Hand-over after the visit to the toy brand

They sell to parents through their own web shop and want a remote control robot puppy for children from five up. It must look like a puppy: four legs, ears, tail, in white, pink and black. A bone-shaped remote doubles as its food. They expect 100,000 a year.

What it must do:
- Drive at 0.35 m/s or more on a smooth floor with fresh cells, steer, and spin on the spot.
- Sit, lie down and stand up on its hind legs, and come back to four paws by itself from each.
- Bark, play music, light its eyes in two colours, and react when the remote is held at its mouth.
- Obey the remote from 3 m in a living room.

Limits:
- Standing, at most 250 mm tall, 250 long and 140 wide; at most 450 g with its cells.
- Remote at most 80 mm long, for small hands.
- The puppy runs at 6 V. Both units take household dry cells that parents can replace.

What worries them is returns. Parcels get thrown, and children twist legs while the toy is moving and carry it by an ear or the tail. It must still work after a 0.8 m drop onto a hard floor, and after someone forces the legs by hand. It has to pass EN 71-1, EN 62115 and ASTM F963. Only a tool may open a battery door, and its screw may not come loose and get lost. It is used indoors, on hard floors and short carpet, with pet hair about.

The maker is an injection moulder of plastic toys. Its presses run one material at a time and it has no paint line, so colour has to come out of the mould. Assembly is by hand with screwdrivers, glue and simple jigs.

**Design reasoning**

**What the tricks ask for**

Driving is the light duty. A 400 g puppy weighs 3.9 N; at a rolling resistance of 0.15 on short carpet it needs 0.6 N. Lifting itself is the heavy duty. I estimate 0.26 N m at the hips for a moment as it gets up from its belly, still to be tested. The third load is a child's hand, which has no limit, so the mechanism must give way before it breaks.

**Choices that set the layout**

| Question | Taken | Alternative | Why it loses |
|---|---|---|---|
| Lifting the body | A motor of its own | Reaction of the wheel motors | Both wheels at stall give 2 × 61 = 122 mN m, half of the 260 needed |
| Front legs | Steel link from the right hip | A fourth motor | Another gear train, and a second sensor to keep the pairs in step |
| Front wheels | Omni wheels | Plain rollers | With half the weight in front and friction 0.5, they resist a spin with 1 N × 112 mm = 110 N mm; the rear tyres, pressed down by 2 N, grip with at most about 2 N × 44 mm = 88, even at friction 1 |
| Cells | Four AAA | Four AA | Two layers are 29 mm high; the whole AAA box is 23 and leaves 1 mm under the gear case. AA also adds about 46 g |
| Control | Infrared | Radio | Needs radio approval in each market |

**Wheels driven through the hind legs**

Each rear wheel has a 130-size motor. The can is 25 mm long plus its shaft, and the hind leg is about 25 mm thick outside, so the leg alone can't house it crosswise. It lies parallel to the hip axis, 6.3 mm below it, in the leg's hollow 34.2 mm journal, and reaches into the body. Spur gears of module 0.5 run down the leg, 28:1 in all.

- Speed: 10,000 rpm / 28 = 357 rpm; on a 22 mm tyre, 0.41 m/s.
- Torque: 0.7 mN m × 28 × 0.92⁶ = 12 mN m a wheel, or 2.2 N from both tyres against the 0.6 N needed.

The hind leg has no knee joint, because it is the gear case. Its gear pins are pressed into the inner half. Only the wheel's axle enters a round hole in the outer half. The other five pins enter slots that point at the axle, so the halves may shrink differently and still close.

Each front wheel is 23 mm across and carries five rollers. The rim between them lies 0.5 mm lower, so the nose ripples slightly as it rolls.

**One motor for every pose**

The hind legs swing from −62 to +75 degrees. At −48 the puppy crouches, near −60 it tips onto its haunches, and at +72 it lies down or, from its haunches, rises upright. A third 130 motor drives a 44-tooth hip gear at 528:1:

- rated 0.7 mN m × 528 × 0.92⁵ = 0.24 N m;
- speed 10,000 rpm / 528, or 114 degrees/s.

Getting up asks slightly more than rated torque, for a moment, and far less than the peak of 0.9 N m.

That peak is set by a sprung dog clutch. Its spring presses with 21 N at the top of the dogs; with 35 degree flanks and friction 0.2, 21 × 2.3 × 4.1 mm × 4.4 gives about 0.9 N m at the hips. The worst teeth are then the 10-tooth pinion beside the clutch: 20 N / (3 × 0.5 × 0.28) = 48 MPa, against about 65 for acetal.

The link passes dead centre at hips −16, where the hip clutch can't protect the front legs. The shoulders therefore have their own clutch, which slips at 0.45 N m. It has three dogs, so the next pocket is 120 degrees away, well beyond the front legs' normal swing of about 70. The 4 mm square shaft between the front legs sees 450 / (0.208 × 64) = 34 MPa.

A spring wiper on the hip gear runs over 13 fields of 12 degrees. The controller knows the hind legs' pose at switch-on and after a slip. It can't see the front legs slip; they must be turned back by hand, and the buyer has yet to be asked whether that counts as still working.

**Joints set by hand**

The front knees swing only 4 degrees, between two ribs, and hold by a squeezed O-ring. The neck turns 50 degrees each way and the ears 60 degrees, both braked by O-rings. The tail is soft; its 17 mm flange sits behind an 11.3 mm hole, and a hard plug stops the flange from folding when someone pulls.

**Colour without paint**

Each colour is its own moulding: a black bib and nose, pink collar, ears, patches and knee discs. The visor looks black but passes infrared, so the receiver hides behind it. A second receiver looks back through a 9 mm window of the same plastic in the skull. The two outputs are joined, so it needs no further wire through the neck. Milky eye rings fill slots right through the visor and are lit from behind in red or blue.

| Pieces | Material | Process | What it asks of the shape |
|---|---|---|---|
| Body, head, leg and remote shells | ABS, white | Injection moulding | Walls 1.5 to 2 mm, split into halves, draft 1.2° |
| Trim, ears, collar, keys, nose | ABS, pink or black | Injection moulding | Few undercuts; slides for the ear hinges |
| Omni halves, rear hubs, hip hubs, gear case, battery box, doors, neck, eye reflector, tail plug | ABS | Injection moulding | Fillets at loaded corners |
| Visor, rear window, eye rings | PC | Injection moulding | Gates on hidden faces |
| Gears, rollers, shoulder arm and sleeve | Acetal | Injection moulding | Gates clear of the teeth |
| Tyres, tail | TPE | Injection moulding | Stretched or pushed on |
| Key mat | Silicone | Pressed | Thin domes |
| Link, cell contacts | Steel DC01 | Stamped | Flat blanks, with pressed pips on the contacts |
| Wiper | Spring steel 301 | Stamped | Two bent fingers |
| Clutch springs | Spring steel | Coiled | Closed ends |
| Cross shaft | 11SMnPb30 | Sawn, drilled, tapped | Drawn square bar |
| Four boards | FR4 | Etched and placed | Plain outlines |

Bought in are the motors, speaker, switch, reed switch, rear receiver, magnet, pins, O-rings, screws, connectors, cells and small items such as clips, cell springs and inserts.

**Wires and feeding**

Eight wires pass through the neck's 17 mm bore and are tied to it. Each leg motor's pair has a slack loop at the hip. Feeding uses a magnet in the remote's end and a reed switch behind the mouth. The magnet is glued in a ring and the back shell shuts it in, since a loose one is a swallowing hazard.

**Assembly and service**

Legs, face, gear case and battery box are built first, as units. The left body shell takes its hind leg, then the gear case, battery box, switch, board, neck and tail. The right shell arrives with its legs, cross shaft and link, and five screws close the body. Bib and collar go on, then the left front leg, then the head round neck and ears. The skull arrives with its window and receiver glued in; the receiver's three wires, already on the eye board, are soldered to it before the skull closes the head. Parents open only the two battery doors.

**Check against the brief**

- Size: met; about 218 mm tall with ears up, 225 long, 124 wide over the paws, against 250, 250 and 140.
- Mass: missed by calculation. Added up from their volumes, the puppy's pieces and cells weigh about 475 g, 25 over the limit. The loads above are for 400 g and grow by 19%: driving needs 0.7 N of the 2.2, and getting up 0.31 N m, more than the rated 0.24 but far less than the peak of 0.9. The four shells of body and head weigh 131 g. Taking all 25 g from them means walls of about 1.6 mm instead of 2; whether those survive the drop has to be worked out and tried.
- Remote: met, about 70 mm long of the 80 allowed.
- 6 V, replaceable cells: met, four AAA of 1.5 V; two in the remote.
- Speed: met by calculation, 0.41 m/s against 0.35, at about three times the torque that driving needs.
- Steering and spinning: to be tested on carpet.
- Sit, lie, stand up: to be tested. Sitting and rearing need the front knees within about 8 degrees of straight, and would fail if a child could leave the knees bent further. The ribs therefore stop them at 4 degrees, half of that estimate; that costs nearly all their posing by hand.
- Return to four paws: to be tested, and the weakest point. From its haunches the hips alone don't bring it back. It must rise, throw itself forward with the wheels onto its belly, and get up from there. The timing needs tuning on samples.
- Sound, eye colours, feeding: not complete. Speaker, eye rings, magnet and reed switch are in the model, but the puppy's boards are drawn with no parts except sockets; controller, lamps, voice chip and front receiver must still be placed on them. Feeding distance to be tested.
- 3 m range: to be tested, from all sides. One receiver looks forward and one back, since with the first alone a puppy facing away may miss commands. The tail may still hide a remote held low, straight behind.
- Forced legs: missed so far. The clutches slip at 0.9 and 0.45 N m, to be tested over many slips, but at the ends of the hips' travel a hand loads the stops directly, and no clutch limits that. A hand that holds the thigh and bends the shin loads the front knees' ribs in the same way. Twisting a left leg against the right one bypasses both clutches too, and loads the hubs' keys and hip gear, or the cross shaft and its sockets. All these, the stop keys, the hubs' flanges and the knees' ribs must be worked out for a child's hardest twist and tried on samples; the tricks need nearly all the hip travel, so wider keys would narrow the flanges' lugs, which also hold the legs in the body.
- Carrying by ear or tail, 0.8 m drop, standards: to be tested.
- Battery doors: met; each needs a screwdriver, and a nylon washer keeps its screw in the door.
- Colour from the mould: met; each moulding is one plastic in one colour.
- Assembly by hand: missed so far. Motors, cell contacts, switch, speaker, reed switch, rear receiver, hip sensor and remote board also need soldering; the moulder must be asked whether it can do that, or the parts must come ready wired.
- 100,000 a year: not shown; mould cavities, cycle times and assembly hours have to be worked out.
- Pet hair: to be tested; the hind legs are closed round their gears except for a 0.5 mm gap round each tyre, but the front wheels' small rollers are open to it.

Two more points stay open. The front knees hold an estimated 120 mN m against 56, or 67 at 475 g, but only about 60 with the widest gap and an aged ring; they may then sag, by 4 degrees at most, so the ring or the tolerance of its gap must change until the worst pair holds 67. And AAA cells at some 0.8 A give well under their rated capacity, so play time must be measured.

The model below has no proven stops at hips and front knees, no proven ties between left and right legs, and no lighter shells. I won't release it for tooling until all three are settled.

design.py (build123d, millimetres) builds the pieces and their assembly, and ends with product, the parts list, where each made piece names the folder of its shop programs. Its other words: bodies: what moves as one, the first standing still; joins: how the copies of a body hold; joints: a tree, each at 0 in the pose drawn; stops: copies that meet at the end of a range; loops: pins that close a linkage; couples: gears, screws, belts and cables; rolls: how it runs on the floor; cables: drawn only; order: each copy with the way it comes from, and how far; show: about six seconds of the product at work; along: threaded on before the wire is fixed; beside: lies by the product; bends: pressed aside as the other moves; yearly: how many are made in a year; spec: the ratings, loads, sizes and flows of such a product; drives: what moves each axis. Part 1 of 4:

FILE: design.py
"""Remote-controlled stunt puppy. x is the dog's left, y runs toward the tail, z is up."""

import math
from bisect import bisect
from functools import cache
from itertools import accumulate, count

from build123d import *


# Body, legs and gears are drawn as seen from the left: x toward the tail, y up, z out from the dog's middle.
DRAFT = 1.2  # shells, degrees
CORE_DRAFT = 0.6  # bosses, ribs and wells
SHUT_DRAFT = 3.5  # where the halves of a mould shut on each other
WALL, LEG_WALL = 2, 1.5
COVE, LEG_COVE, CASE_COVE = 1, 0.75, 0.7  # fillets in inside corners, about half the wall
LIP = 1.2  # height of the tongue along a seam
RELIEF = 0.45  # depth of the moulded panel lines
TRIM, TRIM_GAP = 1.35, 0.2  # bib and patches: how far they stand out, and their glue line
FAR = 80  # reaches through any wall

# Tapping screws: thread, pilot hole, boss, well for the head
SHELL_SCREW = (2.3, 1.85, 4.8, 5)
SMALL_SCREW = (2, 1.6, 4.2, 4.3)
SPIGOT, SEAT = 1, 1.5  # a boss enters its mate by SPIGOT; SEAT lies under the head
PILOT, LEAD_IN, PRESS_GRIP = 7.2, 0.4, 2.8  # depth of a pilot hole; chamfer of the holes that land on pins; straight length of those that grip them
INSERT, DOOR_SCREW, RETAINER = (3, 4, 2.4), (8, 1.5, 4.8), (1.45, 4, 0.5)  # M2 insert: hole, length, sunk by; captive screw: length, waist, its end; its retaining washer

# Axes, from the floor
SHOULDER, HIP = (2, 80), (87, 80)
KNEE = (4, -28)  # from the shoulder
OMNI = (-21, -40.5)  # from the knee
HIP_RANGE, KNEE_RANGE, NECK_RANGE, EAR_RANGE = (-62, 75), 4, 50, 60
NECK_AT = (-6, 105)
COLLAR_TILT, HEAD_TILT = 28, 12
TAIL_AT, TAIL_TILT = (108, 104.5), 30
TAIL_PAD = (-1.6, (20.5, 15), 1.2)  # at its foot: middle, size, thickness
TAIL_FLANGE, TAIL_PLUG = (17, 2.4), (18, 1.2)  # inside the body; length and wall of the plug that stiffens it

# Sculpted forms. Each row steers the skin: place along it, the two edges of the seam,
# how far it swells to either side of the seam, and how full each side is (2 an ellipse, 4 nearly square).
BODY = [(y, z0, z1, w, w, n, n) for y, z0, z1, w, n in [
    (-27, 77, 83, 3, 2.5), (-27, 65, 95, 23, 2.5), (-19, 53, 105, 35, 2.7), (-1, 45, 112, 31, 2.8), (17, 43, 119, 29, 2.6), (34, 45, 109, 28, 2.6),
    (50, 47, 106, 27, 2.6), (70, 45, 109, 29, 2.7), (93, 44, 111, 30, 2.8), (113, 50, 108, 28, 2.7), (123, 66, 98, 15, 2.5), (123, 79, 85, 3, 2.5)]]
HEAD = [(up, -w, w, back, front, 2, n) for up, w, back, front, n in [
    (7, 3, 3, 3, 2.4), (7, 14, 12, 32, 2.4), (15, 30, 22, 59, 2.7), (32, 39, 31, 68, 2.8), (46, 39.5, 33.5, 68, 2.7), (58, 37, 31, 64, 2.1),
    (62, 35.8, 29.5, 44, 2.7), (64, 35.2, 28.5, 38, 3.7), (74, 32.7, 23.5, 34, 4.2), (87, 26.5, 13.5, 32, 3.9), (91, 10, 6, 19, 2.9), (91, 3, 3, 3, 2.9)]]
THIGH = [(*row, row[-1]) for row in [
    (-34, 1, 7, 3, 3, 4), (-34, 0, 9, 5, 11, 4), (-30, -5, 13, 5, 14, 4), (-22, -7, 17, 6, 15.5, 3.6), (-15, -16, 22, 12, 15, 3),
    (-1.5, -21, 22, 22, 16, 2.8), (11, -16, 18, 22, 10.5, 2.8), (18, -6, 8, 17, 4, 2.8), (18, -1, 4, 3, 3, 2.8)]]
SHIN = [(*row, row[-1]) for row in [
    (-44, -19, -1, 11, 11, 3), (-34, -19, 0, 11, 11, 3), (-26, -19, 0, 11, 10, 3), (-21, -15, 3, 11, 10, 3), (-17, -11, 11, 11.5, 11, 3), (-7, -10, 14, 11, 11, 3)]]
HIND = [(*row, row[-1]) for row in [
    (-74, 5, 25, 10, 12, 3), (-62, 5, 25, 10, 12, 3), (-52, 5, 25, 10.5, 11, 3.2), (-44, 5, 25, 10.5, 11, 3.2), (-36, 2, 29, 11, 12, 3.2), (-28, -1, 25, 11, 11, 3),
    (-20, -10, 23, 15, 11.5, 3), (-12, -21, 22, 22, 12.5, 3), (-1, -22, 22, 27, 13, 3), (10, -19, 18, 30, 9.5, 2.5), (18.3, -9, 7, 30, 4, 2.5), (18.3, -4, 2, 3, 2.6, 2.5)]]
NOSE = [(up, -w, w, high, high, 2.3, 2.3) for up, w, high in [(-6, 2.5, 3), (-6, 6, 7), (-1.5, 10.3, 11), (3.5, 11, 10.5), (7, 6.5, 6.5), (7, 2.5, 3)]]
TAIL = [(t, a0, a1, w, w, 2.3, 2.3) for t, a0, a1, w in [
    (0, -8, 8, 6.5), (11, -13, 9, 8.5), (30, -8, 11, 8), (49, -4, 12, 6.5), (64, -6, 3, 4.5), (73, -10, -4, 3.5), (74, -10, -5, 2.5), (74, -8.5, -6.5, 1)]]

# Body
SHOULDER_RING, HIP_RING = (43, 32.5), (42, 30.5)  # diameter, face
RING_GROOVE = (20.2, 1)  # radius, width
SHOULDER_JOURNAL, SHOULDER_BEARING = 11, 25  # diameter, inner end
HIP_JOURNAL, HIP_BEARING, CUP_D, CUP_DRAFT = 34.2, 24.2, 31, 0.9
HIP_STOP = (17.5, 10)  # inner radius and arc of the keys that stop the hips
PLAY = 0.4  # on the diameter of moulded bearings
DECK, DECK_T = -1.2, 3  # the flat under the collar, along the neck's axis
MOUND = (25, 18, 14)  # radius at the deck, flare, depth
COLLAR_SEAT = (30, 33.2, 3, 0.6)  # bore, outside, top, barb
BODY_SCREWS = [(-10.5, 55.5), (113.5, 66), (114.5, 86), (62, 100.8), (27, 104)]  # the last two carry the gear case
FLANK_BAND = (20, 70, 76.5, 80)
CHEST_DENT, FLANK_DENT = [(-25, 72.8), (-17, 74.5), (-17, 79.5), (-25, 76.6)], [(63, 66), (72, 67.5), (72, 71), (63, 69)]
CHEST_LEDGE = 22.6  # from the seam: the chest's dent ends on it, square to the skin
HIP_ARCH = [(61, 84), (65, 97), (76, 103), (98, 103), (109, 97), (108, 84)]
SHOULDER_LINE, BELLY_LINE = ([(6, 104.3), (21, 99.6), (31.5, 86)], 1.8), ([(62, 50.2), (76, 51.2), (88, 48.6)], 0.9)  # arcs and their widths
BELLY_LEDGE = [(62, 16.9), (75, 20.4), (88, 16.9)]  # seen from below, the belly's line ends on this arc and not in a feather edge
BIB = [(0, -27, 78.5), (7, -27, 79), (11, -27, 80.5), (14, -26.5, 85), (18, -24, 92.5), (26, -18, 96), (30, -14, 92.5), (29, 1, 99), (25, -2, 103), (0, -6, 105)]
BIB_BARS = (3, 1.3, 82, 88.7)  # pitch, width, from and to above the floor
BIB_BAND = (27.2, -4.2)  # radius and depth of the band under the collar
BIB_FOCUS = -36  # its edges point at this spot of the neck's axis
BIB_TONGUE = (21, 37, 5)  # down the back: width, reach from the neck's axis, corners

# Neck and collar
COLLAR = [(16.7, 0), (18.8, 0), (18.9, 3.3), (24.3, 1.3), (24.4, 0), (26.2, 0), (26, 2.4), (19.4, 5.2), (17.6, 5.2), (17.4, 1.5), (16.7, 1.5)]
COLLAR_PLATE = [(22.4, 3.6), (22.7, 4.5), (26.5, 2.8), (26.7, 0), (25.5, 0), (25.5, 2)]
COLLAR_PLATE_ARC = (48, 72)  # start from the front, span
NECK_D, NECK_TOP_D, NECK_JOURNAL, NECK_WAIST = 25, 26.5, 22.1, 23.6
NECK_BORES = (17, 17.6, 5.5)
NECK_RING, NECK_GROOVE = (20, 1.5), -2.9  # O-ring
NECK_LUG = (4, 16, 2.5)  # width, reach, thickness
TIE_POST, TIE_AT, TIE_BUNDLE = 3, (12.3, 14.6), 6.2  # the head's wires are tied to a post on the neck

# Head: x to the left, y up its seam, z forward
CHIN = 10.5
VISOR = [(0, 64.3, 39.2), (16.2, 63.7, 39), (26.4, 62.7, 35.3), (31.3, 64.9, 27.3), (31.3, 72, 21.5), (28, 79.5, 20.6), (20.4, 85.2, 23), (10.1, 87.4, 25.1), (0, 87.7, 25.2)]
VISOR_LAND = ([0.1] * 3 + [0.5] * 6, 0.35)  # above and beside the visor the face ends in a land: across at each point, and deep
VISOR_FOCUS, VISOR_FLOOR = (0, 74, -60), 18.5
VISOR_SCREW = (24.5, 70.3)
VISOR_GATE, VISOR_PAD = (0, 84.8), 2.4  # a pad on the visor's rim takes the gate, over a dimple in the face
EYE, EYE_SIZE, EYE_BAND = (12.3, 75), (17.6, 18.4), 2.6
EYE_BOARD, EYE_BOARD_AT, EYE_SCREW, EYE_PEG = (42, 15.6, 0.8), 21, (0, 79.8), (19, 69.2)
EYE_BACK, EYE_GATE = 28, (15.4, 82.6)  # a flat on the back of each eye, and the gate on it
EYE_WINDOW, EYE_SPOKE = (16.6, 66.6, 74.2), 2  # behind the board, for its plugs; the two spokes that carry each pupil
BAFFLE = (15, 15.4, 4.4, 1, 1.7)  # reflector across, high, long, wall at its rim, flare
NOSE_AT, NOSE_TILT, NOSE_SKIRT, NOSE_PEG = (56.2, 60.3), 50, -2.8, (5.6, 1.8)
HEAD_SCREWS, HEAD_JOINT, EAR_JOINT = [(28, 52), (22, 27)], 16, -5  # and one through each ear
VISOR_GAP, VISOR_TAB = 0.2, ((26.9, 80.3), (22.2, 83.7), 0.8)  # a tab at each upper corner: from, to, how far it reaches back
SPEAKER_AT, SPEAKER_LIFT = 27.8, 3
SPEAKER_RAIL = [(12.6, 4.2), (12.6, 0.1), (14.25, 0.1), (14.25, -1.25), (12.9, -1.25), (12.9, -2.4), (15.5, -2.4), (15.5, 4.2)]
GRILLE = (3, 3, 1.6, 4.2)  # slots to each side, pitch, width; the middle one passes the driver for the nose's screw
REED, REED_AT = (2.2, 14), (37, 62)
REAR_AT, REAR_WINDOW, REAR_BACK = (0, 50), (9, 13, 6, 2.7), -28  # the rear receiver's window: across, its flange, the hollow for the lens and its depth; its flat back
RECEIVER_LEADS, RECEIVER_PADS = (-2.54, 0, 2.54), 73  # its leads, and the height of their pads on the eye board
RECEIVER_LOOP = [(73, 12), (72, 0), (62, -10), (46, -12.5), (31, -14.5), (25, -19.5), (31, -24.5)]  # slack of its wires, so that the skull lies open for soldering
EAR_AT, EAR_ROLL, EAR_LEAN = (28.4, 88.9, -0.4), 28, 41
EAR_W, EAR_T, EAR_L, EAR_RIM = 26, 7.2, 29, 3.6
EAR_DISC, EAR_CAP, EAR_PIN = 11.2, 8.4, 3
EAR_BARREL, EAR_RING, EAR_RING_SEAT = EAR_W / 2 - EAR_RIM - 0.15, (3, 1), 0.65  # half length; the O-rings that brake the flap and their recess
EAR_FOOT, EAR_HOLE = 16.5, 20  # below the hinge

# Legs
THIGH_SEAM, THIGH_FACE, SHIN_SEAM, HIND_SEAM, HIND_FACE = 40, 33, 45, 44, 31
FORK, BARREL, BARREL_D, CHEEK_FLARE = (39.2, 50.65), 5.6, 20, (23.2, 18.6)
KNEE_JOINT, KNEE_RING, KNEE_GAP = 37.1, (5, 1.5), 1.1  # O-ring and its gap
KNEE_THRUST = (12.4, 14.4)  # bore and outside of the thrust ring in the outer cheek, behind the disc
KNEE_TONGUE, KNEE_RIB = (6, 15), (13.2, 1.6)  # the stop: width and reach of the shin's tongue; radius and thickness of the thigh's ribs
DISC_D, DISC_T, DISC_SEAT, DISC_BAR, DISC_PEGS, DISC_TURN = 15.4, 1.3, 55.6, (8, 2), 5, 8
HIND_KNEE, HIND_BARREL, INNER_CHEEK = (9, -25), (9.5, -29), 33.6
HIND_LINES = [(-5, 9, -28.6), (-5, 35, -39.2)]  # where thigh, knee and shin seem to part: from, to, level
FORE_STRIPE, HIND_STRIPE, STRIPE_W = [(13.5, 5), (16.6, -5), (11.4, -15)], [(10, 6), (14.8, -4), (13, -14)], 1.6  # the groove down the back of each thigh
SHIN_TOP, SHIN_SCREW, SHIN_PEG = -10.5, (-8, -29), (-3, -17.5)
FORE_PAW, FORE_SOLE, FORE_SOLE_TILT = (-21.3, -39.6), -39.2, 7
HIND_PAW, HIND_SOLE = (6, -70), -69.6
TOES = [(15.6, 0), (15.2, 3.5), (13.9, 6.3), (12.6, 7.5), (12.2, 10.5), (10.6, 14.3), (7.6, 17)]  # radius, from the paw's middle
SOLE_BEVEL = (0.94, 20)  # the sole is this share of the paw's outline, and the bevel round it points at a spot this far below
HIND_SCREWS = [((22.1, -37.5), 40), ((-3.6, -65), 40.5)]  # and where their bosses end
CROWN_JOINT = 50.5  # the screw on the axis of each leg
LEG_SOCKET = 47.5  # floor of the thigh's square socket
FORE_PATCH = [(-12, 14, 34), (-11, 12, 43), (-9, 8, 50), (-7, 3.4, 53.5), (-4, 2.8, 54), (1.5, 3.4, 54), (4.5, 9, 50), (6, 15, 43), (6, 17, 34)]
HIND_PATCH = [(-13, 13, 32), (-14, 11, 45), (-12, 7, 52), (-9.5, 2.6, 55), (-6.5, 2.2, 55), (-1.5, 3.8, 55), (0, 10, 52), (1, 16, 45), (2, 18, 32)]
PATCH_FOCUS, PATCH_PEGS, PATCH_PEG = (0, -10, 38), (-6, 1), 2.2

# Wheels
OMNI_D, OMNI_W, ROLLERS, ROLLER_D, ROLLER_L, ROLLER_STUB = 23, 19, 5, 5.4, 6.8, 1.4
TYRE_D, TYRE_W, RIM_D, CHEEK_D, CHEEK = 22, 8, 17, 18.5, 10.2
AXLE_D, FORE_AXLE, HIND_AXLE = 2, 24, 18

# Gearing, 20 degrees; pinions have their profile shifted
MODULE, HIP_MODULE, SHIFT, BACKLASH = 0.5, 0.8, 0.3, 0.03
MOTOR_TEETH, PINION, WHEEL, IDLER, AXLE_GEAR, CLUTCH, HIP_GEAR = 9, 10, 30, 25, 28, 40, 44
FACE, PINION_FACE, MOTOR_PINION, CLUTCH_FACE, HIP_FACE = 2.5, 4.5, 6.5, 3, 6
PIN_D, PIN_L, CLUTCH_PIN, PIN_PRESS, PIN_PLAY, GEAR_PLAY = 1.5, 12, (2, 24), 0.02, 0.05, 0.1  # each pin is pressed in at its foot and has play at its tip
SLOT_PLAY = 0.4  # one pin locates the halves of a gear case; the other pins and spigots enter slots that point at it, and are so much longer than wide
CROWN, DOG, SLEEVE = (10.2, 0.8), (6, 3.2, 5, 1.9, 0.7, 35), 5  # the clutch's disc; its dogs: number, from, to, width, height, lean
CLUTCH_SPRING, CLIP = (0.8, 7.2, 3, 9.6, 6.4), (4, 9, 0.7)  # wire, outside, coils, free and fitted length; the groove, outside and thickness of the E-clip
CLUTCH_SLIP = 0.9  # N m on the hips, from the spring's 21 N at the top of the dogs
ARM_CROWN, ARM_DOG, ARM_SLEEVE, ARM_HUB = (14.2, 1.4), (3, 5.3, 6.9, 2.6, 0.8, 32), 10, (13, 4.2)  # the shoulders' clutch, likewise; the arm's hub and its length
GATE_FLAT = 0.7  # cut off the rim of its disc, so that the gate's stub clears the arm; also the depth of the visor's dimple
ARM_SPRING, ARM_CLIP = (1.2, 12.8, 3, 14.5, 9), (8, 16, 1)  # 29 N at the top of the dogs: it slips at 0.45 N m, 1.45 times the 0.31 of getting up at 475 g
MOTOR_D, MOTOR_FLATS, MOTOR_L, MOTOR_BOSS, MOTOR_SHAFT, MOTOR_TAB = 20.1, 15.1, 25, 6.1, 9, 6.6  # size 130 can
LEG_MOTOR, LEG_MOTOR_FACE = (0, -6.3), 39
LEG_TRAIN = [(MOTOR_TEETH, WHEEL, -60), (PINION, WHEEL, -61), (PINION, IDLER, -64), (IDLER, IDLER, -82), (IDLER, IDLER, -93)]  # driver, driven, bearing
LEG_LEVELS = [42.1, 45.2, 48.3, 48.3, 48.3]  # where each gear of the leg begins
POSE_TRAIN = [(CLUTCH, PINION, 168), (WHEEL, PINION, 192), (WHEEL, PINION, 168), (WHEEL, MOTOR_TEETH, 182)]
CLUTCH_BEARING = 172
POSE_MOTOR_FACE, POSE_LEVELS, CLUTCH_LEVEL, HIP_LEVEL = 12, [11.8, 15.5, 19.5], 5.3, -1
CASE, CASE_WALL, CASE_PLATE, CASE_FLOOR, CASE_TOP = (-74, -17.5, -7, 17.4), 1.3, 1.5, -2.8, 20.3  # from the hip axis
CASE_DRUM, CASE_EAR, CASE_BOSS, CASE_THRUST = (20.3, 6.7), 8.6, (4.6, 3.9), (14.9, 16.1)  # radius and top round the hip gear; a screw's boss and spigot; the ribs beside the gear's rim
CASE_SCREWS = [(-75.6, 10), (-44, 14.5), (-6, 21), (-12.5, -18)]
HUB_FLANGE, HUB_END, HUB_SCREW, HUB_NECK = (37.4, 22), 9.4, (9, 8), 14.6
HUB_KEY, HIP_GEAR_HUB, HIP_GEAR_BEARING, HIP_WEB = (13, 1.3, 8), 18.2, 18.35, 2  # a hexagon: across its flats, cut off one corner, bore
SENSOR, SENSOR_ARC, SENSOR_PEG, SENSOR_PADS = (9.6, 20, 0.8), (-88, 92), (17, 1.5), (7.4, -14, 2.8)  # the hips' sensor board: radii and thickness; pegs; place and pitch of its leads
SENSOR_STEP, SENSOR_FIELDS = 12, range(-6, 7)  # degrees to a field; the dog stands where field -1 ends and field 0 begins
WIPER_T, WIPER_W, WIPER_SLIT, WIPER_AT, WIPER_SUNK = 0.15, 3.8, 1, (-4.6, 11.3), 0.3  # its screw's place, along and across the fingers
WIPER_ROOT, WIPER_FINGER, WIPER_TIP, BEND_R, BEND_K = 2.2, 7.4, 0.7, 0.6, 0.5  # straight lengths
WIPER_BEND, WIPER_FREE = 25, 4  # the fingers' angle as they sit, and how many degrees further they are bent
CRANK, CRANK_ANGLE, ARM, ARM_ANGLE = 16, 188, 15, 118
LINK_AT, LINK_T, LINK_W, LINK_EYE, LINK_PIN, LINK_PLAY, LINK_SEAT = 19.5, 1.5, 5, 8.6, 4, 0.2, 5.3
LINK_SAG = (28, 2.2)  # where and how far it is bowed, to pass under the waist
SHAFT, SHAFT_L, SHAFT_THREAD, SHAFT_HOLE = 4, 95, 5, 6.5  # square cross shaft

# Supply and boards
CELL_PITCH, CELL_L, BAY_L, BAY_WALL = 10.7, 44.3, 49.4, 1.4  # AAA cells, IEC R03: 10.5 x 44.5 at most
BAY_AT = (37, 49)  # middle of the mouth
DOOR = (27, 10, 70, 66.4)  # width, from, to, screw
CONTACT_T, CONTACT_W, CONTACT_TAB, CONTACT_BITE, PIP, BAY_LIP = 0.3, 9, (2.4, 5.4), 0.12, (2.4, 1.1), 1.3
CELL_SPRING = (0.5, 6.6, 3.6, 3.5, 7)  # wire, foot, top, turns, free length; 3.4 long as fitted, and the pip under it is its stop
RIBBON = (6, 0.1)  # pulls the cells out
SWITCH_AT, SWITCH, SWITCH_PITCH = (84, 47.6), (12.7, 6.9, 8, 4), 4.7  # length, width, height, travel
MAIN_BOARD, MAIN_BOARD_AT, BOARD_TAB = (40, 32, 1.6), (-15, 75), (3, 12)
PH, XH = (2, 1.95, 4.5, 6), (2.5, 2.45, 5.75, 7)  # JST headers: pitch, length beyond the end pins, width, height
SOCKETS = [(-10, -11.8, 2, XH), (-15, -4, 2, PH), (15, -4, 2, PH), (7.5, -11.5, 2, PH), (0, -11.5, 2, PH),
           (0, 12, 8, PH)]  # supply, left, right and posture motors, hip sensor, head
EYE_SOCKETS = [(-13.2, -3.5, 2, PH), (13.2, -3.5, 2, PH), (0, -5.7, 8, PH)]  # on the back of the eye board: speaker, reed switch, main board
BOARD_CORNER = 5

# Remote: x along it, y up, z toward the keys
REMOTE_AT, REMOTE_TURN = (22, -112.5), 36
BONE = [(0, 15.9), (11, 15.4), (18.4, 15.6), (24, 18), (28.5, 18.8), (33, 16.6), (35, 11.5), (34, 5.5), (33.6, 0)]
PANEL = [(0, 10.4), (9, 9.9), (17.5, 9), (23, 9.9), (25.3, 8.8), (25, 4.6), (24.7, 0)]
REMOTE_FRONT, REMOTE_BACK, REMOTE_WALL = 6.5, 15.8, 1.6
REMOTE_BOARD, REMOTE_BOARD_AT, REMOTE_SCREW, REMOTE_POSTS = (45, 23, 1.2), (1, 0.25), (29, 12), [(-19.8, -6.9), (19.8, -6.9), (0, 6)]
REMOTE_DOOR, REMOTE_JOINT, EMITTER_AT = (-28.6, 30.3, 11.9, 1.5, 27.8), -1, 12.8  # from, to, half width, thickness, screw
REMOTE_HOOK = 1.1  # reach and thickness of the door's hook
PAW_KEYS, TOE_KEYS, PAD_KEY_AT, DANCE_KEY_AT = 12.3, [(-5.9, 2.2, 35), (0, 4.8, 0), (5.9, 2.2, -35)], -3.6, (0, -6.1)
TOE_KEY, DANCE_KEY, PAD_KEY = (4.2, 6), (7.4, 5.7), [(0, 3.1), (2.6, 1.8), (4.6, -0.9), (3.5, -2.9), (0, -2.8)]
KEY_PROUD, KEY_TRAVEL, KEY_FLANGE = 1.2, 0.6, (0.45, 0.9)
MAT, PILL = (44, 19.6, 0.8, 2.6), (2.4, 0.4)  # long, wide, base, height of the domes; their carbon pills
REMOTE_PADS = (-19, 3.2)
REMOTE_LOOP = [(-27.8, 6, -1.9), (-29, 6.4, -5.6), (-29, 3.6, -8.4), (-29, 0.8, -5.6), (-27.8, 1, -2), (-24.5, 1.8, -1)]  # slack of each cell lead, so that the halves lie open for soldering
MAGNET, MAGNET_AT = (8, 6), (27, 0)  # neodymium N35, which closes the reed switch from 10 before the mouth
MAGNET_SEAT = (2.4, 6)  # height of its ring, and the ring's gap toward the end wall


def polar(at, r, angle):
    return at[0] + r * math.cos(math.radians(angle)), at[1] + r * math.sin(math.radians(angle))


def plus(a, b):
    return a[0] + b[0], a[1] + b[1]


def both(at):
    return [at, (-at[0], *at[1:])]


def slope(degrees):
    return math.tan(math.radians(degrees))


def centres(driver, driven, module=MODULE):
    return module * ((driver + driven) / 2 + SHIFT * (min(driver, driven) <= PINION)) + BACKLASH


def meshed(turn, driver, driven, bearing):
    """How the next gear is turned so that a gap meets the tooth."""
    return bearing + 180 + 180 / driven + (bearing - turn) * driver / driven


def train(start, turn, stages):
    shafts = [(start, turn)]
    for driver, driven, bearing in stages:
        shafts.append((polar(shafts[-1][0], centres(driver, driven), bearing), meshed(shafts[-1][1], driver, driven, bearing)))
    return shafts


LAST_IDLER = train(LEG_MOTOR, 0, LEG_TRAIN)[-1][0]
AXLE_BEARING = -180 - math.degrees(math.asin((TYRE_D / 2 - HIP[1] - LAST_IDLER[1]) / centres(IDLER, AXLE_GEAR)))
LEG_SHAFTS = train(LEG_MOTOR, 0, [*LEG_TRAIN, (IDLER, AXLE_GEAR, AXLE_BEARING)])  # motor, two compound gears, three idlers, wheel
HIND_AXLE_AT = LEG_SHAFTS[-1][0]
CLUTCH_AT = polar((0, 0), centres(HIP_GEAR, PINION, HIP_MODULE), CLUTCH_BEARING)
POSE_SHAFTS = train(CLUTCH_AT, meshed(0, HIP_GEAR, PINION, CLUTCH_BEARING), POSE_TRAIN)  # clutch, three compound gears, motor
POSE_MOTOR = POSE_SHAFTS[-1][0]
CRANK_PIN, ARM_PIN = polar(HIP, CRANK, CRANK_ANGLE), polar(SHOULDER, ARM, ARM_ANGLE)
LINK_L = math.dist(CRANK_PIN, ARM_PIN)
CLIP_AT = CLUTCH_FACE + CLUTCH_SPRING[-1]
BODY_JOINT = CASE_FLOOR - CASE_PLATE - SPIGOT
EAR_SCREW = polar(EAR_AT, EAR_HOLE, 270 - EAR_ROLL)
KEYS = [(side * PAW_KEYS + x, y, turn) for side in (-1, 1) for x, y, turn in TOE_KEYS] + [(side * PAW_KEYS, PAD_KEY_AT, 0) for side in (-1, 1)] + [(*DANCE_KEY_AT, 0)]

SIDE = Location(Plane.YZ)
ON_NECK = Pos(0, *NECK_AT) * Rot(COLLAR_TILT, 0, 0)
ON_HEAD = Pos(0, *NECK_AT) * Rot(90 + HEAD_TILT, 0, 0)
ON_TAIL = SIDE * Pos(*TAIL_AT) * Rot(0, 0, -TAIL_TILT)
NECK_IN_BODY = SIDE.inverse() * ON_NECK
HEAD_ON_NECK = ON_NECK.inverse() * ON_HEAD
ON_NOSE = Pos(0, *NOSE_AT) * Rot(-NOSE_TILT, 0, 0)
ON_CHIN = Pos(0, CHIN + WALL + SPEAKER_LIFT, 0) * Rot(90, 0, 0)  # z points down through the grille, y forward
ON_REED = Pos(0, *REED_AT) * Rot(0, 90, 0)
ON_EARS = [Pos(side * EAR_AT[0], *EAR_AT[1:]) * Rot(0, 0, -side * EAR_ROLL) for side in (1, -1)]


# Plain features along z. grow: degrees by which they widen from z0 to z1.
def post(at, d, z0, z1, grow=0.0):
    on, high = Plane((*at[:2], z0), x_dir=(1, 0, 0), z_dir=(0, 0, z1 - z0)), abs(z1 - z0)
    return Solid.make_cone(d / 2, d / 2 + high * slope(grow), high, on) if grow else Solid.make_cylinder(d / 2, high, on)


def drum(at, d, z, up, down, grow=-CORE_DRAFT):
    """A round feature drafted both ways from z."""
    return post(at, d, z, up, grow) + post(at, d, z, down, grow)


def facets(low, high):
    """The solid between two polygons."""
    sides = [(low[k - 1], low[k], high[k], high[k - 1]) for k in range(len(low))]
    return Solid(Shell([Face(Wire.make_polygon(corners)) for corners in (low, high, *sides)])).fix()


def widened(points, by):
    """An outline, given anticlockwise, moved outward."""
    moved = []
    for before, here, after in zip([points[-1], *points], points, [*points[1:], points[0]]):
        a, b = (Vector(here) - Vector(before)).normalized(), (Vector(after) - Vector(here)).normalized()
        moved.append(tuple(Vector(here) + Vector((a + b).Y, -(a + b).X) * (by / (1 + a.dot(b))))[:2])
    return moved


def prism(points, z0, z1, grow=0.0):
    return facets([(*p, z0) for p in points], [(*p, z1) for p in widened(points, abs(z1 - z0) * slope(grow))])


def block(x0, x1, y0, y1, z0, z1, grow=0.0):
    (x0, x1), (y0, y1) = sorted((x0, x1)), sorted((y0, y1))
    return prism([(x0, y0), (x1, y0), (x1, y1), (x0, y1)], z0, z1, grow)


def rib(a, b, thick, z0, z1, grow=CORE_DRAFT):
    return Pos(*a) * Rot(0, 0, math.degrees(math.atan2(b[1] - a[1], b[0] - a[0]))) * block(0, math.dist(a, b), -thick / 2, thick / 2, z0, z1, grow)


def stripe(points, wide, z0, z1):
    """A band along the arc through three points."""
    with BuildPart() as band:
        with BuildSketch(Plane.XY.offset(z0)):
            SlotArc(Edge.make_three_point_arc(*points), wide)
        extrude(amount=z1 - z0)
    return band.part


def past(z, way):
    """All that lies beyond z."""
    return block(-200, 200, -200, 200, z, z + way * 200)


def edges_at(shape, z):
    """The edges that lie in one level."""
    return [edge for edge in shape.edges() if all(abs((edge @ t).Z - z) < 0.001 for t in (0, 0.3, 0.7))]


def foot_of(shape, at, d, z):
    """The round edge in which a drafted boss or well meets its floor."""
    return [edge for edge in edges_at(shape, z) if all(abs(math.dist(tuple(edge @ t)[:2], at) - d / 2) < 0.25 for t in (0, 0.3, 0.7))]


def coved(room, z, radius):
    """A hollow with a fillet round its floor at z."""
    return room.fillet(radius, edges_at(room, z)) if radius else room


def flat(at, facing, seam, half, lean=DRAFT):
    """All that lies beyond a drafted flat across the seam, through at, that faces this many degrees from x."""
    return Pos(*at, seam) * Rot(0, 0, facing) * Rot(0, -half * lean, 0) * block(0, 100, -150, 150, -100, 100)


def looped(points, z=0.0):
    return Wire([Edge.make_spline([Vector(p) + Vector(0, 0, z) for p in points], periodic=True, parameters=list(range(len(points) + 1)))])


def whole(half):
    """An outline from its right half, which starts and ends on the centre line."""
    return [*half, *((-p[0], *p[1:]) for p in half[-2:0:-1])]


def quartered(quarter):
    return whole([*((x, -y) for x, y in quarter), *quarter[-2::-1]])


def rays(points, focus, axis, distance):
    """Where the lines from focus through points meet a plane across the axis."""
    return [Vector(focus) + (Vector(p) - Vector(focus)) * (distance / (Vector(p) - Vector(focus)).dot(Vector(axis))) for p in points]


def turned(profile, arc=360):
    """A polygon of (radius, z) turned about z."""
    return Solid.revolve(Face(Wire.make_polygon([(r, 0, z) for r, z in profile])), arc, Axis.Z)


def facing(at, z, way=1, turn=0):
    return Pos(*at[:2], z) * Rot(0, 0, turn) * Rot(90 - 90 * way, 0, 0)


def sector(r0, r1, z0, z1, middle, arc):
    return Rot(0, 0, middle - arc / 2) * turned([(r0, z0), (r1, z0), (r1, z1), (r0, z1)], arc)


def steered(rows, sections):
    """Sections at even steps along the smooth curves that the rows steer."""
    spans, fine = len(rows) - 3, []
    knots = [0] * 3 + list(range(spans + 1)) + [spans] * 3
    for step in range(401):
        u = spans * step / 400
        first = min(int(u), spans - 1)
        blend = rows[first:first + 4]
        for level in (1, 2, 3):
            shares = [(u - knots[first + k + level]) / (knots[first + k + 4] - knots[first + k + level]) for k in range(4 - level)]
            blend = [[p + (q - p) * share for p, q in zip(a, b)] for share, a, b in zip(shares, blend, blend[1:])]
        fine.append(blend[0])
    run = [0, *accumulate(math.hypot(b[0] - a[0], max(abs(q - p) for p, q in zip(a[1:5], b[1:5]))) for a, b in zip(fine, fine[1:]))]
    for k in range(sections):
        i = min(bisect(run, here := run[-1] * k / (sections - 1)) - 1, 399)
        rate = [q - p for p, q in zip(fine[i], fine[i + 1])]
        yield [p + r * (here - run[i]) / (run[i + 1] - run[i]) for p, r in zip(fine[i], rate)], rate


def shrunk(row, rate, inset):
    """The section that lies inset under the skin."""
    normals = [Vector(-out * r, rate[0]).normalized() for out, r in zip((-1, 1, 1, 1), rate[1:5])]
    along = inset * sum(n.X for n in normals) / 4
    across = [(inset - along * n.X) / max(n.Y, 0.3) for n in normals]
    return [row[0] - along, row[1] + across[0], row[2] - across[1], row[3] - across[2], row[4] - across[3], *row[5:]]


def arch(row, half, leans, place, beyond):
    """One side of a section, drafted from the seam by leans, along and across; beyond carries it on past the seam."""
    t, a0, a1 = row[:3]
    reach, power = (row[4], row[6]) if half > 0 else (row[3], row[5])
    wide, (along, lean) = (a1 - a0) / 2, leans
    rise = [math.sin(k * math.pi / 400) ** (2 / power) if 0 < k < 400 else 0 for k in range(401)]
    fine = [Vector((wide - lean * reach * r) * math.copysign(abs(c := math.cos(k * math.pi / 400)) ** (2 / power), c), reach * r) for k, r in enumerate(rise)]
    run = [0, *accumulate((b - a).length for a, b in zip(fine, fine[1:]))]
    step = run[-1] / 12
    spots = [(bisect(run, step * k) - 1, step * k) for k in range(1, 12)]
    points = [fine[0], *(fine[i] + (fine[i + 1] - fine[i]) * ((s - run[i]) / (run[i + 1] - run[i])) for i, s in spots), fine[-1]]
    if beyond:
        down = max(step, LIP + 0.4)
        points = [Vector(wide + lean * down, -down), *points, Vector(-wide - lean * down, -down)]
    ways = [(place(-along * way, -lean, way * half) - place(0, 0, 0)) * step for way in (1, -1)]
    return Edge.make_spline([place(t - along * p.Y, a0 + wide + p.X, half * p.Y) for p in points], ways, parameters=list(range(len(points))), scale=False)


def skin(rows, inset=0.0, half=0, seam=0.0, upright=True, sections=30):
    """The smooth solid that the rows steer, inset under its surface; with half, that side of the seam and a little more."""
    place = lambda t, a, b: Vector(a, t, seam + b) if upright else Vector(t, a, seam + b)
    wires = []
    for k, (row, rate) in enumerate(steered(rows, sections)):
        outward = Vector((rate[1] - rate[2]) / 2, rate[0]).normalized()
        leans = (slope(DRAFT) * outward.X * bool(half or 0 < k < sections - 1), slope(DRAFT) * outward.Y)
        edges = [arch(shrunk(row, rate, inset), side, leans, place, bool(half)) for side in ([half] if half else [1, -1])]
        wires.append(Wire(edges + [Edge.make_line(edges[0] @ 1, edges[0] @ 0)] * bool(half)))
    return Solid.make_loft(wires)


def hollow(form, wall, half, seam, inside=(), lip=0):
    """One half shell of a form, with bosses and ribs that end on its wall. lip: 1 a tongue along the seam, -1 its groove."""
    tongue = LIP * (lip > 0)
    with BuildPart() as shell:
        add(form(0, half))
        add(past(seam, -half), mode=Mode.SUBTRACT)
        if lip > 0:
            add(form(wall / 2 + 0.1, half) & block(-200, 200, -200, 200, seam, seam - half * LIP))
        if lip < 0:
            add((form(wall / 2 - 0.05, half) - past(seam + half * (LIP + 0.2), half)).cut(*inside), mode=Mode.SUBTRACT)
        add(form(wall, half).cut(*inside), mode=Mode.SUBTRACT)
        if proud := [s for s in inside if (s.bounding_box().min.Z < seam - tongue - 0.01 if half > 0 else s.bounding_box().max.Z > seam + tongue + 0.01)]:
            add([s & past(seam - half * tongue, -half) for s in proud])
    return shell.part


# A screwed joint: the boss ends at z and runs off toward way; the well of the other shell takes its tip.
def boss(at, screw, z, way):
    return post(at, screw[2], z, z + way * FAR, CORE_DRAFT)


def pilot(at, screw, z, way, deep=PILOT):
    return Pos(*at[:2], z) * Rot(0, 90 - 90 * way, 0) * turned([(0, -0.1), (screw[1] / 2 + 0.4, -0.1), (screw[1] / 2 + 0.03, 0.3),
                                                                (screw[1] / 2 + 0.03 - deep * slope(CORE_DRAFT), deep), (0, deep)])


def pin_hole(at, d, z, way, deep):
    """A blind hole with a lead-in."""
    return Pos(*at[:2], z) * Rot(0, 90 - 90 * way, 0) * turned([(0, -0.1), (d / 2 + LEAD_IN + 0.1, -0.1), (d / 2, LEAD_IN), (d / 2, deep), (0, deep)])


def slot(at, d, z0, z1, toward, grow=0.0):
    """Close across and free along the line to the locating pin, so that two mouldings may shrink differently"""
    with BuildPart() as room:
        with BuildSketch(Plane.XY.offset(z0)):
            with Locations(at):
                SlotOverall(d + SLOT_PLAY, d, rotation=math.degrees(math.atan2(toward[1] - at[1], toward[0] - at[0])))
        extrude(amount=z1 - z0, taper=-grow)
    return room.part


def pin_slot(at, d, z, deep, toward):
    """A blind slot above z, with a lead-in."""
    return slot(at, d, z + LEAD_IN, z + deep, toward) + slot(at, d, z + LEAD_IN, z - 0.1, toward, 45)


def press_hole(at, d, foot, top):
    """Grips a pin at its foot, and is drafted above."""
    r = (d - PIN_PRESS) / 2
    return Pos(*at, foot) * turned([(0, 0), (r, 0), (r, PRESS_GRIP), (r + (top - foot - PRESS_GRIP) * slope(CORE_DRAFT), top - foot), (0, top - foot)])


def insert_seat(at, z):
    """Room for a door screw's retainer, and the hole of its brass insert."""
    hole, long, sunk = INSERT
    return [post(at, RETAINER[1] + 0.4, z + sunk, z - 0.1, CORE_DRAFT), post(at, hole, z + sunk - 0.1, z + sunk + long + 0.6, -CORE_DRAFT)]


def door_screw_hole(at, z):
    return Pos(*at, z) * turned([(0, -4), (2.1, -4), (2.1, -0.2), (1.1, 0.8), (1.1, 2), (0, 2)])


def tube(at, screw, z, way):
    return post(at, screw[3] + 2.3, z - way * SPIGOT, z + way * FAR, CORE_DRAFT)


def well(at, screw, z, way):
    return [post(at, screw[2] + 0.25, z, z - way * (SPIGOT + 0.1)), post(at, screw[0] + 0.3, z - way, z + way * (SEAT + 1)),
            post(at, screw[3], z + way * SEAT, z + way * FAR, CORE_DRAFT)]


def teeth(number, module=MODULE):
    """Involute spur gear, a tooth on +x."""
    shift, pressure = SHIFT * (number <= PINION), math.radians(20)
    pitch = module * number / 2
    base, root, tip = pitch * math.cos(pressure), pitch - module * (1.25 - shift), pitch + module * (1 + shift)
    involute = lambda angle: math.tan(angle) - angle
    half = lambda r: math.degrees((math.pi / 2 + 2 * shift * math.tan(pressure) - 0.05) / number + involute(pressure) - involute(math.acos(min(base / r, 1))))
    edges = []
    for k in range(number):
        mid, radii = 360 * k / number, (root, (max(root, base) + tip) / 2, tip)
        up, down = [polar((0, 0), r, mid - half(r)) for r in radii], [polar((0, 0), r, mid + half(r)) for r in radii[::-1]]
        edges += [Edge.make_three_point_arc(*up), Edge.make_line(up[2], down[0]), Edge.make_three_point_arc(*down),
                  Edge.make_line(down[2], polar((0, 0), root, mid + 360 / number - half(root)))]
    return Face(Wire(edges))


def motor_room(at, turn, extra, z0, z1, grow=0.0):
    """The section of a 130 can with its flats, extra larger all round."""
    flats = MOTOR_FLATS / 2 + extra
    return Pos(*at) * Rot(0, 0, turn) * (post((0, 0), MOTOR_D + 2 * extra, z0, z1, grow) & block(-20, 20, -flats, flats, z0, z1, grow))


# ---- Head
@cache
def head_skin(inset, half):
    return skin(HEAD, inset, half, sections=38)


@cache
def head_form(inset, half):
    flats = [flat((0, CHIN + inset), -90, 0, half)] + [ON_NOSE * block(-12, 12, -10, 10, -inset, 8)] * (half > 0)
    return head_skin(inset, half).cut(*flats)


def visor_outline(grown, floor):
    return widened([(p.X, p.Y) for p in rays(whole(VISOR), VISOR_FOCUS, (0, 0, 1), floor - VISOR_FOCUS[2])], grown)


def visor_cone(grown, floor):
    """The visor's outline, widening toward the front."""
    near = [(*p, floor) for p in visor_outline(grown, floor)]
    return Solid.make_loft([looped(near), looped(rays(near, VISOR_FOCUS, (0, 0, 1), 48 - VISOR_FOCUS[2]))], ruled=True)


def visor_seat(grown, floor, back=0.0):
    """The same, with a step where it meets the skin, so that the face ends in a land and not in a feather edge."""
    (lands, deep), edge = VISOR_LAND, [p[:2] for p in whole(VISOR)]
    step = lambda way: whole([(*widened(edge, grown + way * land)[k], VISOR[k][2] + way * deep - grown / 2 - back) for k, land in enumerate(lands)])
    rings = [[(*p, floor) for p in visor_outline(grown, floor)], step(-1), step(1), rays(step(1), VISOR_FOCUS, (0, 0, 1), 48 - VISOR_FOCUS[2])]
    return Solid.make_loft([looped(ring) for ring in rings], ruled=True)


def visor_tabs(grown, floor):
    a, b, back = VISOR_TAB
    return [visor_seat(grown + 0.1, floor, back) & rib(*ends, 5, floor - 1, 30) for ends in zip(both(polar(a, grown, -36)), both(polar(b, grown, 144)))]


def oval(at, size, z0, z1, grown=0.0, grow=0.0):
    ends = [(z0, grown), (z1, grown + abs(z1 - z0) * slope(grow))]
    return Solid.make_loft([Wire([Edge.make_ellipse(size[0] / 2 + g, size[1] / 2 + g, Plane((*at, z)))]) for z, g in ends], ruled=True)


HEAD_JOINTS = [(at, z) for spot, z in [*((spot, HEAD_JOINT) for spot in HEAD_SCREWS), (EAR_SCREW, EAR_JOINT)] for at in both(spot)]


def head_openings(half):
    """The seats of the neck and the ears, which lie in the seam"""
    neck = Rot(-90, 0, 0) * turned([(0, 0), (r := NECK_WAIST / 2 + 0.1, 0), (r, y := CHIN + WALL + 0.3), (NECK_TOP_D / 2 + 0.3, y + 0.1), (NECK_TOP_D / 2 + 0.3, y + 3),
                                    (0, y + 3)])
    posts, between = EAR_W / 2 - 0.8, EAR_W / 2 - EAR_RIM - 0.35
    slots = [(-posts, posts, -EAR_T / 2 - 0.15)] if half < 0 else [(-posts, -between, EAR_T / 2 + 0.15), (-between - 1, between + 1, 0.15), (between, posts, EAR_T / 2 + 0.15)]
    ears = [on * block(x0, x1, -EAR_FOOT - 0.3, 0, floor, -half * 2, SHUT_DRAFT) for on in ON_EARS for x0, x1, floor in slots]
    return [neck, *ears, block(-1.6, 1.6, 0, CHIN + WALL + 1, half * (NECK_WAIST / 2 + 1.6), half * (NECK_WAIST / 2 - 1))]


def grille():
    slots, pitch, wide, middle = GRILLE
    places = [(0, middle), *((side * (k * pitch + (middle - wide) / 2), wide) for side in (1, -1) for k in range(1, slots + 1))]
    return [ON_CHIN * block(x - w / 2, x + w / 2, SPEAKER_AT - (run := math.sqrt(11.5 ** 2 - x * x)), SPEAKER_AT + min(run, 6), 1, SPEAKER_LIFT + WALL + 1) for x, w in places]


def nose_slot(x, wide):
    """Drawn with the face, it passes a peg or screw that stands square to the nose's seat"""
    _, y, z = (ON_NOSE * Pos(0, 0, -WALL / 2)).position
    reach = (wide * math.cos(math.radians(NOSE_TILT)) + WALL * math.sin(math.radians(NOSE_TILT))) / 2
    return block(x - wide / 2, x + wide / 2, y - reach, y + reach, z - 4, z + 5)

def make_face_shell():
    rails = [ON_CHIN * Rot(90, 0, 0) * prism([(side * x, y) for x, y in SPEAKER_RAIL][::side], 5 - SPEAKER_AT, -FAR, CORE_DRAFT) for side in (1, -1)]
    notch = ON_REED * (post((0, 0), REED[0] + 0.04, -8, 8) + block(0, 3, -REED[0] / 2 - 0.02, REED[0] / 2 + 0.02, -8, 8))
    forks = [block(x - 0.7, x + 0.7, REED_AT[0] - 3, REED_AT[0] + 3, REED_AT[1] - 1.5, FAR, CORE_DRAFT) - notch for x in (-4, 4)]  # for the reed switch
    inside = [visor_cone(1.8, VISOR_FLOOR - 1.8), *rails, *forks, *(boss(at, SHELL_SCREW, z, 1) for at, z in HEAD_JOINTS)]
    with BuildPart() as face:
        add(hollow(head_form, WALL, 1, 0, inside, lip=1))
        add([coved(visor_seat(0, VISOR_FLOOR), VISOR_FLOOR, CASE_COVE), *visor_tabs(0, VISOR_FLOOR)], mode=Mode.SUBTRACT)
        rests = [post(at, 3.4, EYE_BOARD_AT, VISOR_FLOOR - 1) + post(at, 1.8, EYE_BOARD_AT + 2.4, EYE_BOARD_AT) for at in both(EYE_PEG)]
        add([drum(EYE_SCREW, SMALL_SCREW[2], VISOR_FLOOR - 0.9, EYE_BOARD_AT, VISOR_FLOOR - 3), *rests])  # for the eye board
        add([*(pilot(at, SHELL_SCREW, z, 1) for at, z in HEAD_JOINTS), *head_openings(1), *grille(),
             *(post(at, SMALL_SCREW[0] + 0.3, VISOR_FLOOR - 3, VISOR_FLOOR + 1) for at in both(VISOR_SCREW)),
             post(VISOR_GATE, VISOR_PAD, VISOR_FLOOR - GATE_FLAT, VISOR_FLOOR + 1),
             pilot(EYE_SCREW, SMALL_SCREW, EYE_BOARD_AT, -1, 4.5), block(-EYE_WINDOW[0], *EYE_WINDOW, VISOR_FLOOR - 3, VISOR_FLOOR + 1),
             nose_slot(0, SMALL_SCREW[0] + 0.2), *(nose_slot(side * NOSE_PEG[0], NOSE_PEG[1] + 0.1) for side in (1, -1))], mode=Mode.SUBTRACT)
    return face.part


def make_skull():
    with BuildPart() as skull:
        add(hollow(head_form, WALL, -1, 0, [tube(at, SHELL_SCREW, z, -1) for at, z in HEAD_JOINTS], lip=-1))
        add([*(hole for at, z in HEAD_JOINTS for hole in well(at, SHELL_SCREW, z, -1)), *head_openings(-1), rear_plug(0.1)], mode=Mode.SUBTRACT)
    return skull.part


def rear_plug(gap):
    """The part of the rear window that fills the skull's wall; it goes in from inside."""
    return post(REAR_AT, REAR_WINDOW[0] + 2 * gap, REAR_BACK, REAR_BACK - 12, -DRAFT)


def make_rear_window():
    """Clear to infrared, like the visor. Its flange lies behind the skull's wall, and its flat back carries the receiver."""
    _, flange, across, deep = REAR_WINDOW
    with BuildPart() as window:
        add([head_skin(0, -1) & rear_plug(0), head_skin(WALL + 0.1, -1) & post(REAR_AT, flange, REAR_BACK, REAR_BACK - 12, -CORE_DRAFT)])
        add(post(REAR_AT, across, REAR_BACK + 0.1, REAR_BACK - deep, -CORE_DRAFT), mode=Mode.SUBTRACT)
    return window.part


def eye_band(at, gap):
    return oval(at, EYE_SIZE, VISOR_FLOOR + 1, 50, gap) - oval(at, EYE_SIZE, VISOR_FLOOR, 51, -EYE_BAND - gap)


def eye_spokes(at, gap):
    return block(at[0] - EYE_SPOKE / 2 - gap, at[0] + EYE_SPOKE / 2 + gap, at[1] - EYE_SIZE[1], at[1] + EYE_SIZE[1], VISOR_FLOOR - 1, 50) & head_skin(1 - gap, 1)


def make_visor():
    """Black to the eye, clear to infrared. The eyes fill slots that go right through it."""
    inside_rim = Solid.make_loft([looped(visor_outline(-inset, VISOR_FLOOR), z) for inset, z in ((1.45, VISOR_FLOOR - 1), (1.95, 45))],
                                 ruled=True)  # a rim round the top and sides
    room, foot = inside_rim + block(-40, 40, 50, VISOR_SCREW[1] - 0.8, VISOR_FLOOR - 2, 46, -DRAFT), VISOR_FLOOR + 0.02
    pad = post(VISOR_GATE, VISOR_PAD, VISOR_FLOOR, FAR, CORE_DRAFT)
    with BuildPart() as visor:
        add(head_skin(0, 1) & coved(visor_seat(-VISOR_GAP, foot), foot, CASE_COVE - VISOR_GAP).fuse(*visor_tabs(-VISOR_GAP, foot)))
        add((head_skin(WALL + 0.2, 1) & room).cut(pad, *(boss(at, SMALL_SCREW, VISOR_FLOOR, 1) for at in both(VISOR_SCREW))), mode=Mode.SUBTRACT)
        add([eye_band(at, 0) - eye_spokes(at, 0) for at in both(EYE)], mode=Mode.SUBTRACT)
        add([pilot(at, SMALL_SCREW, VISOR_FLOOR, 1, 5.5) for at in both(VISOR_SCREW)], mode=Mode.SUBTRACT)
    return visor.part


@cache
def make_left_eye():
    """A milky ring, lit from behind; it sits on the visor's spokes."""
    with BuildPart() as eye:
        add(head_skin(-0.1, 1) & eye_band(EYE, -0.08))
        add([head_skin(WALL, 1), eye_spokes(EYE, 0.05), past(EYE_BACK, -1)], mode=Mode.SUBTRACT)
    return eye.part


def make_right_eye():
    return mirror(make_left_eye(), Plane.YZ)


def pin_rooms(grown):
    """In the baffle, over the outer pins of the eye board's socket."""
    return [post(at, 2.2 + 2 * grown, 3 + grown, -1, CORE_DRAFT) for at in both((7, EYE[1] + EYE_SOCKETS[-1][1] - 0.55))]


def make_baffle():
    """Clamps the eye board; its white cups throw the lamps' side light onto the eye rings"""
    wide, high, long, wall, flare = BAFFLE
    with BuildPart() as baffle:
        with BuildSketch():
            with Locations((0, EYE_SCREW[1] - 0.3)):
                Rectangle(2 * EYE[0] - 8, 4.6)
            with Locations(*both(EYE_PEG)):
                Circle(2)
        extrude(amount=1.2)
        add([oval(at, (wide, high), 0, long, grow=-DRAFT) for at in both(EYE)])
        add([oval(at, (wide, high), 0, long, -wall - flare, math.degrees(math.atan2(flare, long))) for at in both(EYE)], mode=Mode.SUBTRACT)
        add(pin_rooms(0), mode=Mode.SUBTRACT)
        with Locations(*both(EYE_PEG)):
            Hole(1)
        with Locations(EYE_SCREW):
            Hole(SMALL_SCREW[0] / 2 + 0.15)
    return baffle.part


def nose_form(inset, half):
    return skin(NOSE, inset, half, NOSE_SKIRT, sections=14)


def make_nose():
    with BuildPart() as nose:
        add(nose_form(0, 1))
        add([nose_form(LEG_WALL, 1), past(NOSE_SKIRT - 1, -1)], mode=Mode.SUBTRACT)
        add(ON_NOSE.inverse() * head_skin(-0.1, 1), mode=Mode.SUBTRACT)
        add([post((0, 0), SMALL_SCREW[2] + 0.6, 0, 6.6, CORE_DRAFT), *(post(at, NOSE_PEG[1], -1.8, 5.2, CORE_DRAFT) for at in both((NOSE_PEG[0], 0)))])
        add(pilot((0, 0), SMALL_SCREW, 0, 1, 5), mode=Mode.SUBTRACT)
    return nose.part


def on_hinge(shape, side):
    """A feature along z, laid along the ear's hinge."""
    return Rot(0, 90 * side, 0) * shape


def make_ear_base():
    barrel, wide, half = EAR_BARREL, EAR_W / 2 - 1, EAR_T / 2
    edge = [(3, -EAR_HOLE - 4.2), (6, -EAR_FOOT), (wide, -EAR_FOOT), (wide, 0), (barrel, 0), (barrel, half)]
    with BuildPart() as base:
        add([block(side * barrel, side * wide, -EAR_FOOT, 0, 0, half, -CORE_DRAFT) for side in (1, -1)])
        add(prism(edge + [(-x, y) for x, y in edge[::-1]], 0, -half, -CORE_DRAFT))
        add(on_hinge(post((0, 0), EAR_T - 0.1, -barrel, barrel), 1))
        for side in (1, -1):
            add([on_hinge(post((0, 0), EAR_DISC + 0.5, barrel - 0.1, EAR_W), side), on_hinge(post((0, 0), EAR_PIN + 0.1, barrel, 0.8, -CORE_DRAFT), side)], mode=Mode.SUBTRACT)
            add(on_hinge(post((0, 0), EAR_RING[0] + 2.35 * EAR_RING[1], barrel, barrel - EAR_RING_SEAT), side), mode=Mode.SUBTRACT)
        add(post((0, -EAR_HOLE), SHELL_SCREW[2] + 0.45, 0, -half, CORE_DRAFT), mode=Mode.SUBTRACT)  # the head's screw boss passes here
    return base.part


def ear_outline(inset, z):
    side = [(EAR_W / 2 - inset, 0), (EAR_W / 2 - 0.5 - inset, 0.3 * EAR_L), (0.38 * EAR_W - inset, 0.62 * EAR_L), (0.22 * EAR_W - 0.7 * inset, 0.9 * EAR_L - 0.7 * inset),
            (0, EAR_L - inset)]
    points = [Vector(*p, z) for p in whole(side) + [(-side[0][0], 0)]]
    return Wire([Edge.make_spline(points, parameters=list(range(len(points)))), Edge.make_line(points[-1], points[0])])


def make_ear_flap():
    inner, half = EAR_W / 2 - EAR_RIM, EAR_T / 2
    with BuildPart() as flap:
        add(Solid.make_loft([ear_outline(inset, z) for inset, z in ((0.9, -half), (0.2, 0.8 - half), (0.1, 0), (0.2, half - 0.8), (0.9, half))], ruled=True))
        add(Solid.make_loft([ear_outline(inset, z) for inset, z in ((EAR_RIM + 0.7, -1.5), (EAR_RIM - 0.2, half + 0.1))], ruled=True), mode=Mode.SUBTRACT)
        for side in (1, -1):
            add(on_hinge(post((0, 0), EAR_DISC, inner - 0.2, EAR_W / 2), side))
            add(block(side * inner, side * (EAR_W / 2 - 1), 0.85, 2.6, half, EAR_DISC / 2 + 1, -CORE_DRAFT))  # stops it folding further
            add(on_hinge(post((0, 0), EAR_PIN + 0.1, 5, EAR_W), side), mode=Mode.SUBTRACT)
        add([block(-inner, inner, -EAR_DISC, half + 0.01, 0, way * EAR_DISC, CORE_DRAFT) for way in (1, -1)], mode=Mode.SUBTRACT)
    return flap.part


def make_ear_cap():
    """Glued into the flap; its tip turns in the base."""
    seat, tip = EAR_PIN / 2 + 0.02, EAR_PIN / 2 - 0.04
    with BuildPart() as cap:
        with BuildSketch(Plane.XZ):
            Polygon((0, 1.2), (EAR_CAP / 2 - 0.5, 1.2), (EAR_CAP / 2, 0.7), (EAR_CAP / 2, 0), (seat, 0), (seat, 0.7 - EAR_RIM), (tip, 0.4 - EAR_RIM),
                    (tip - 5 * slope(CORE_DRAFT), -EAR_RIM - 4.6), (tip - 0.4, -EAR_RIM - 5), (0, -EAR_RIM - 5), align=None)
        revolve(axis=Axis.Z)
    return cap.part


# ---- Neck, collar and tail
UP_HEAD = HEAD_ON_NECK * Rot(-90, 0, 0)


def neck_bores():
    """The wires' way: a bore from each end, the upper under the head's middle"""
    low, high, step = NECK_BORES
    return post((0, 0), low, -9, step, -DRAFT), post((0, (CHIN + 1) * slope(COLLAR_TILT - HEAD_TILT)), high, step, 20, DRAFT)


def make_neck():
    low, top, journal, ring = DECK - DECK_T - 0.3, CHIN + WALL + 0.45, NECK_JOURNAL / 2, NECK_RING[0] / 2
    groove, foot = NECK_GROOVE, low - 0.2 - NECK_LUG[2]
    with BuildPart() as neck:
        with BuildSketch(Plane.XZ):  # flange, journal and the groove of the friction ring
            Polygon((0, foot), (13, foot), (13, low - 0.2), (journal, low), (journal, groove - 1), (ring, groove - 0.9), (ring, groove + 0.9), (journal, groove + 1),
                    (journal, DECK + 0.05), (NECK_D / 2, DECK + 0.2), (NECK_D / 2, DECK + 0.7), (0, DECK + 0.7), align=None)
        revolve(axis=Axis.Z)
        add(Solid.make_loft([Wire.make_circle(NECK_D / 2, Plane.XY.offset(DECK + 0.7)), UP_HEAD * Wire.make_circle(NECK_TOP_D / 2, Plane.XY.offset(CHIN - 0.4))], ruled=True))
        add(UP_HEAD * turned([(0, CHIN - 0.4), (NECK_TOP_D / 2, CHIN - 0.4), (NECK_TOP_D / 2, CHIN - 0.25), (NECK_WAIST / 2, CHIN - 0.1), (NECK_WAIST / 2, top - 0.05),
                              (NECK_TOP_D / 2, top + 0.1), (NECK_TOP_D / 2, top + 1.3), (0, top + 1.3)]))
        add(UP_HEAD * block(-1.5, 1.5, -NECK_WAIST / 2 - 1.4, NECK_WAIST / 2 + 1.4, CHIN - 0.3, top + 0.3))  # keys for the head
        add(post((0, TIE_AT[0] + (TIE_BUNDLE - TIE_POST) / 2), TIE_POST + 0.1, TIE_AT[1] - 4.8, TIE_AT[1] + 4, -CORE_DRAFT))  # for the cable tie
        add(block(-NECK_LUG[0] / 2, NECK_LUG[0] / 2, 10, NECK_LUG[1], foot, low - 0.2))  # stop lug
        add(neck_bores(), mode=Mode.SUBTRACT)
    return neck.part


def make_collar():
    start, span = COLLAR_PLATE_ARC
    with BuildPart() as collar:
        with BuildSketch(Plane.XZ):
            Polygon(*COLLAR, align=None)
        revolve(axis=Axis.Z)
        add([Rot(0, 0, angle) * turned(COLLAR_PLATE, span) for angle in (start - 90, 270 - start - span)])
        add(block(-1.6, 1.6, 10, 17.4, -1, 1.6), mode=Mode.SUBTRACT)  # keyway
    return collar.part


TAIL_ROOT, TAIL_CORE = -WALL - 0.4 - TAIL_FLANGE[1], (8, 2.3)  # its hollow: diameter and taper


def tail_core():
    return Rot(-90, 0, 0) * post((0, 0), TAIL_CORE[0], TAIL_ROOT, 57, -TAIL_CORE[1])


def make_tail_plug():
    """Pressed into the tail's root, so that the flange can't fold up and pull out"""
    (long, wall), foot = TAIL_PLUG, TAIL_CORE[0] / 2 + 0.05
    tip = foot - long * slope(TAIL_CORE[1])
    return lathed([(foot - wall, -wall), (TAIL_FLANGE[0] / 2 - 0.5, -wall), (TAIL_FLANGE[0] / 2 - 0.5, 0), (foot, 0), (tip, long), (tip - 0.8, long + wall), (0, long + wall),
                   (0, long), (tip - wall, long)])
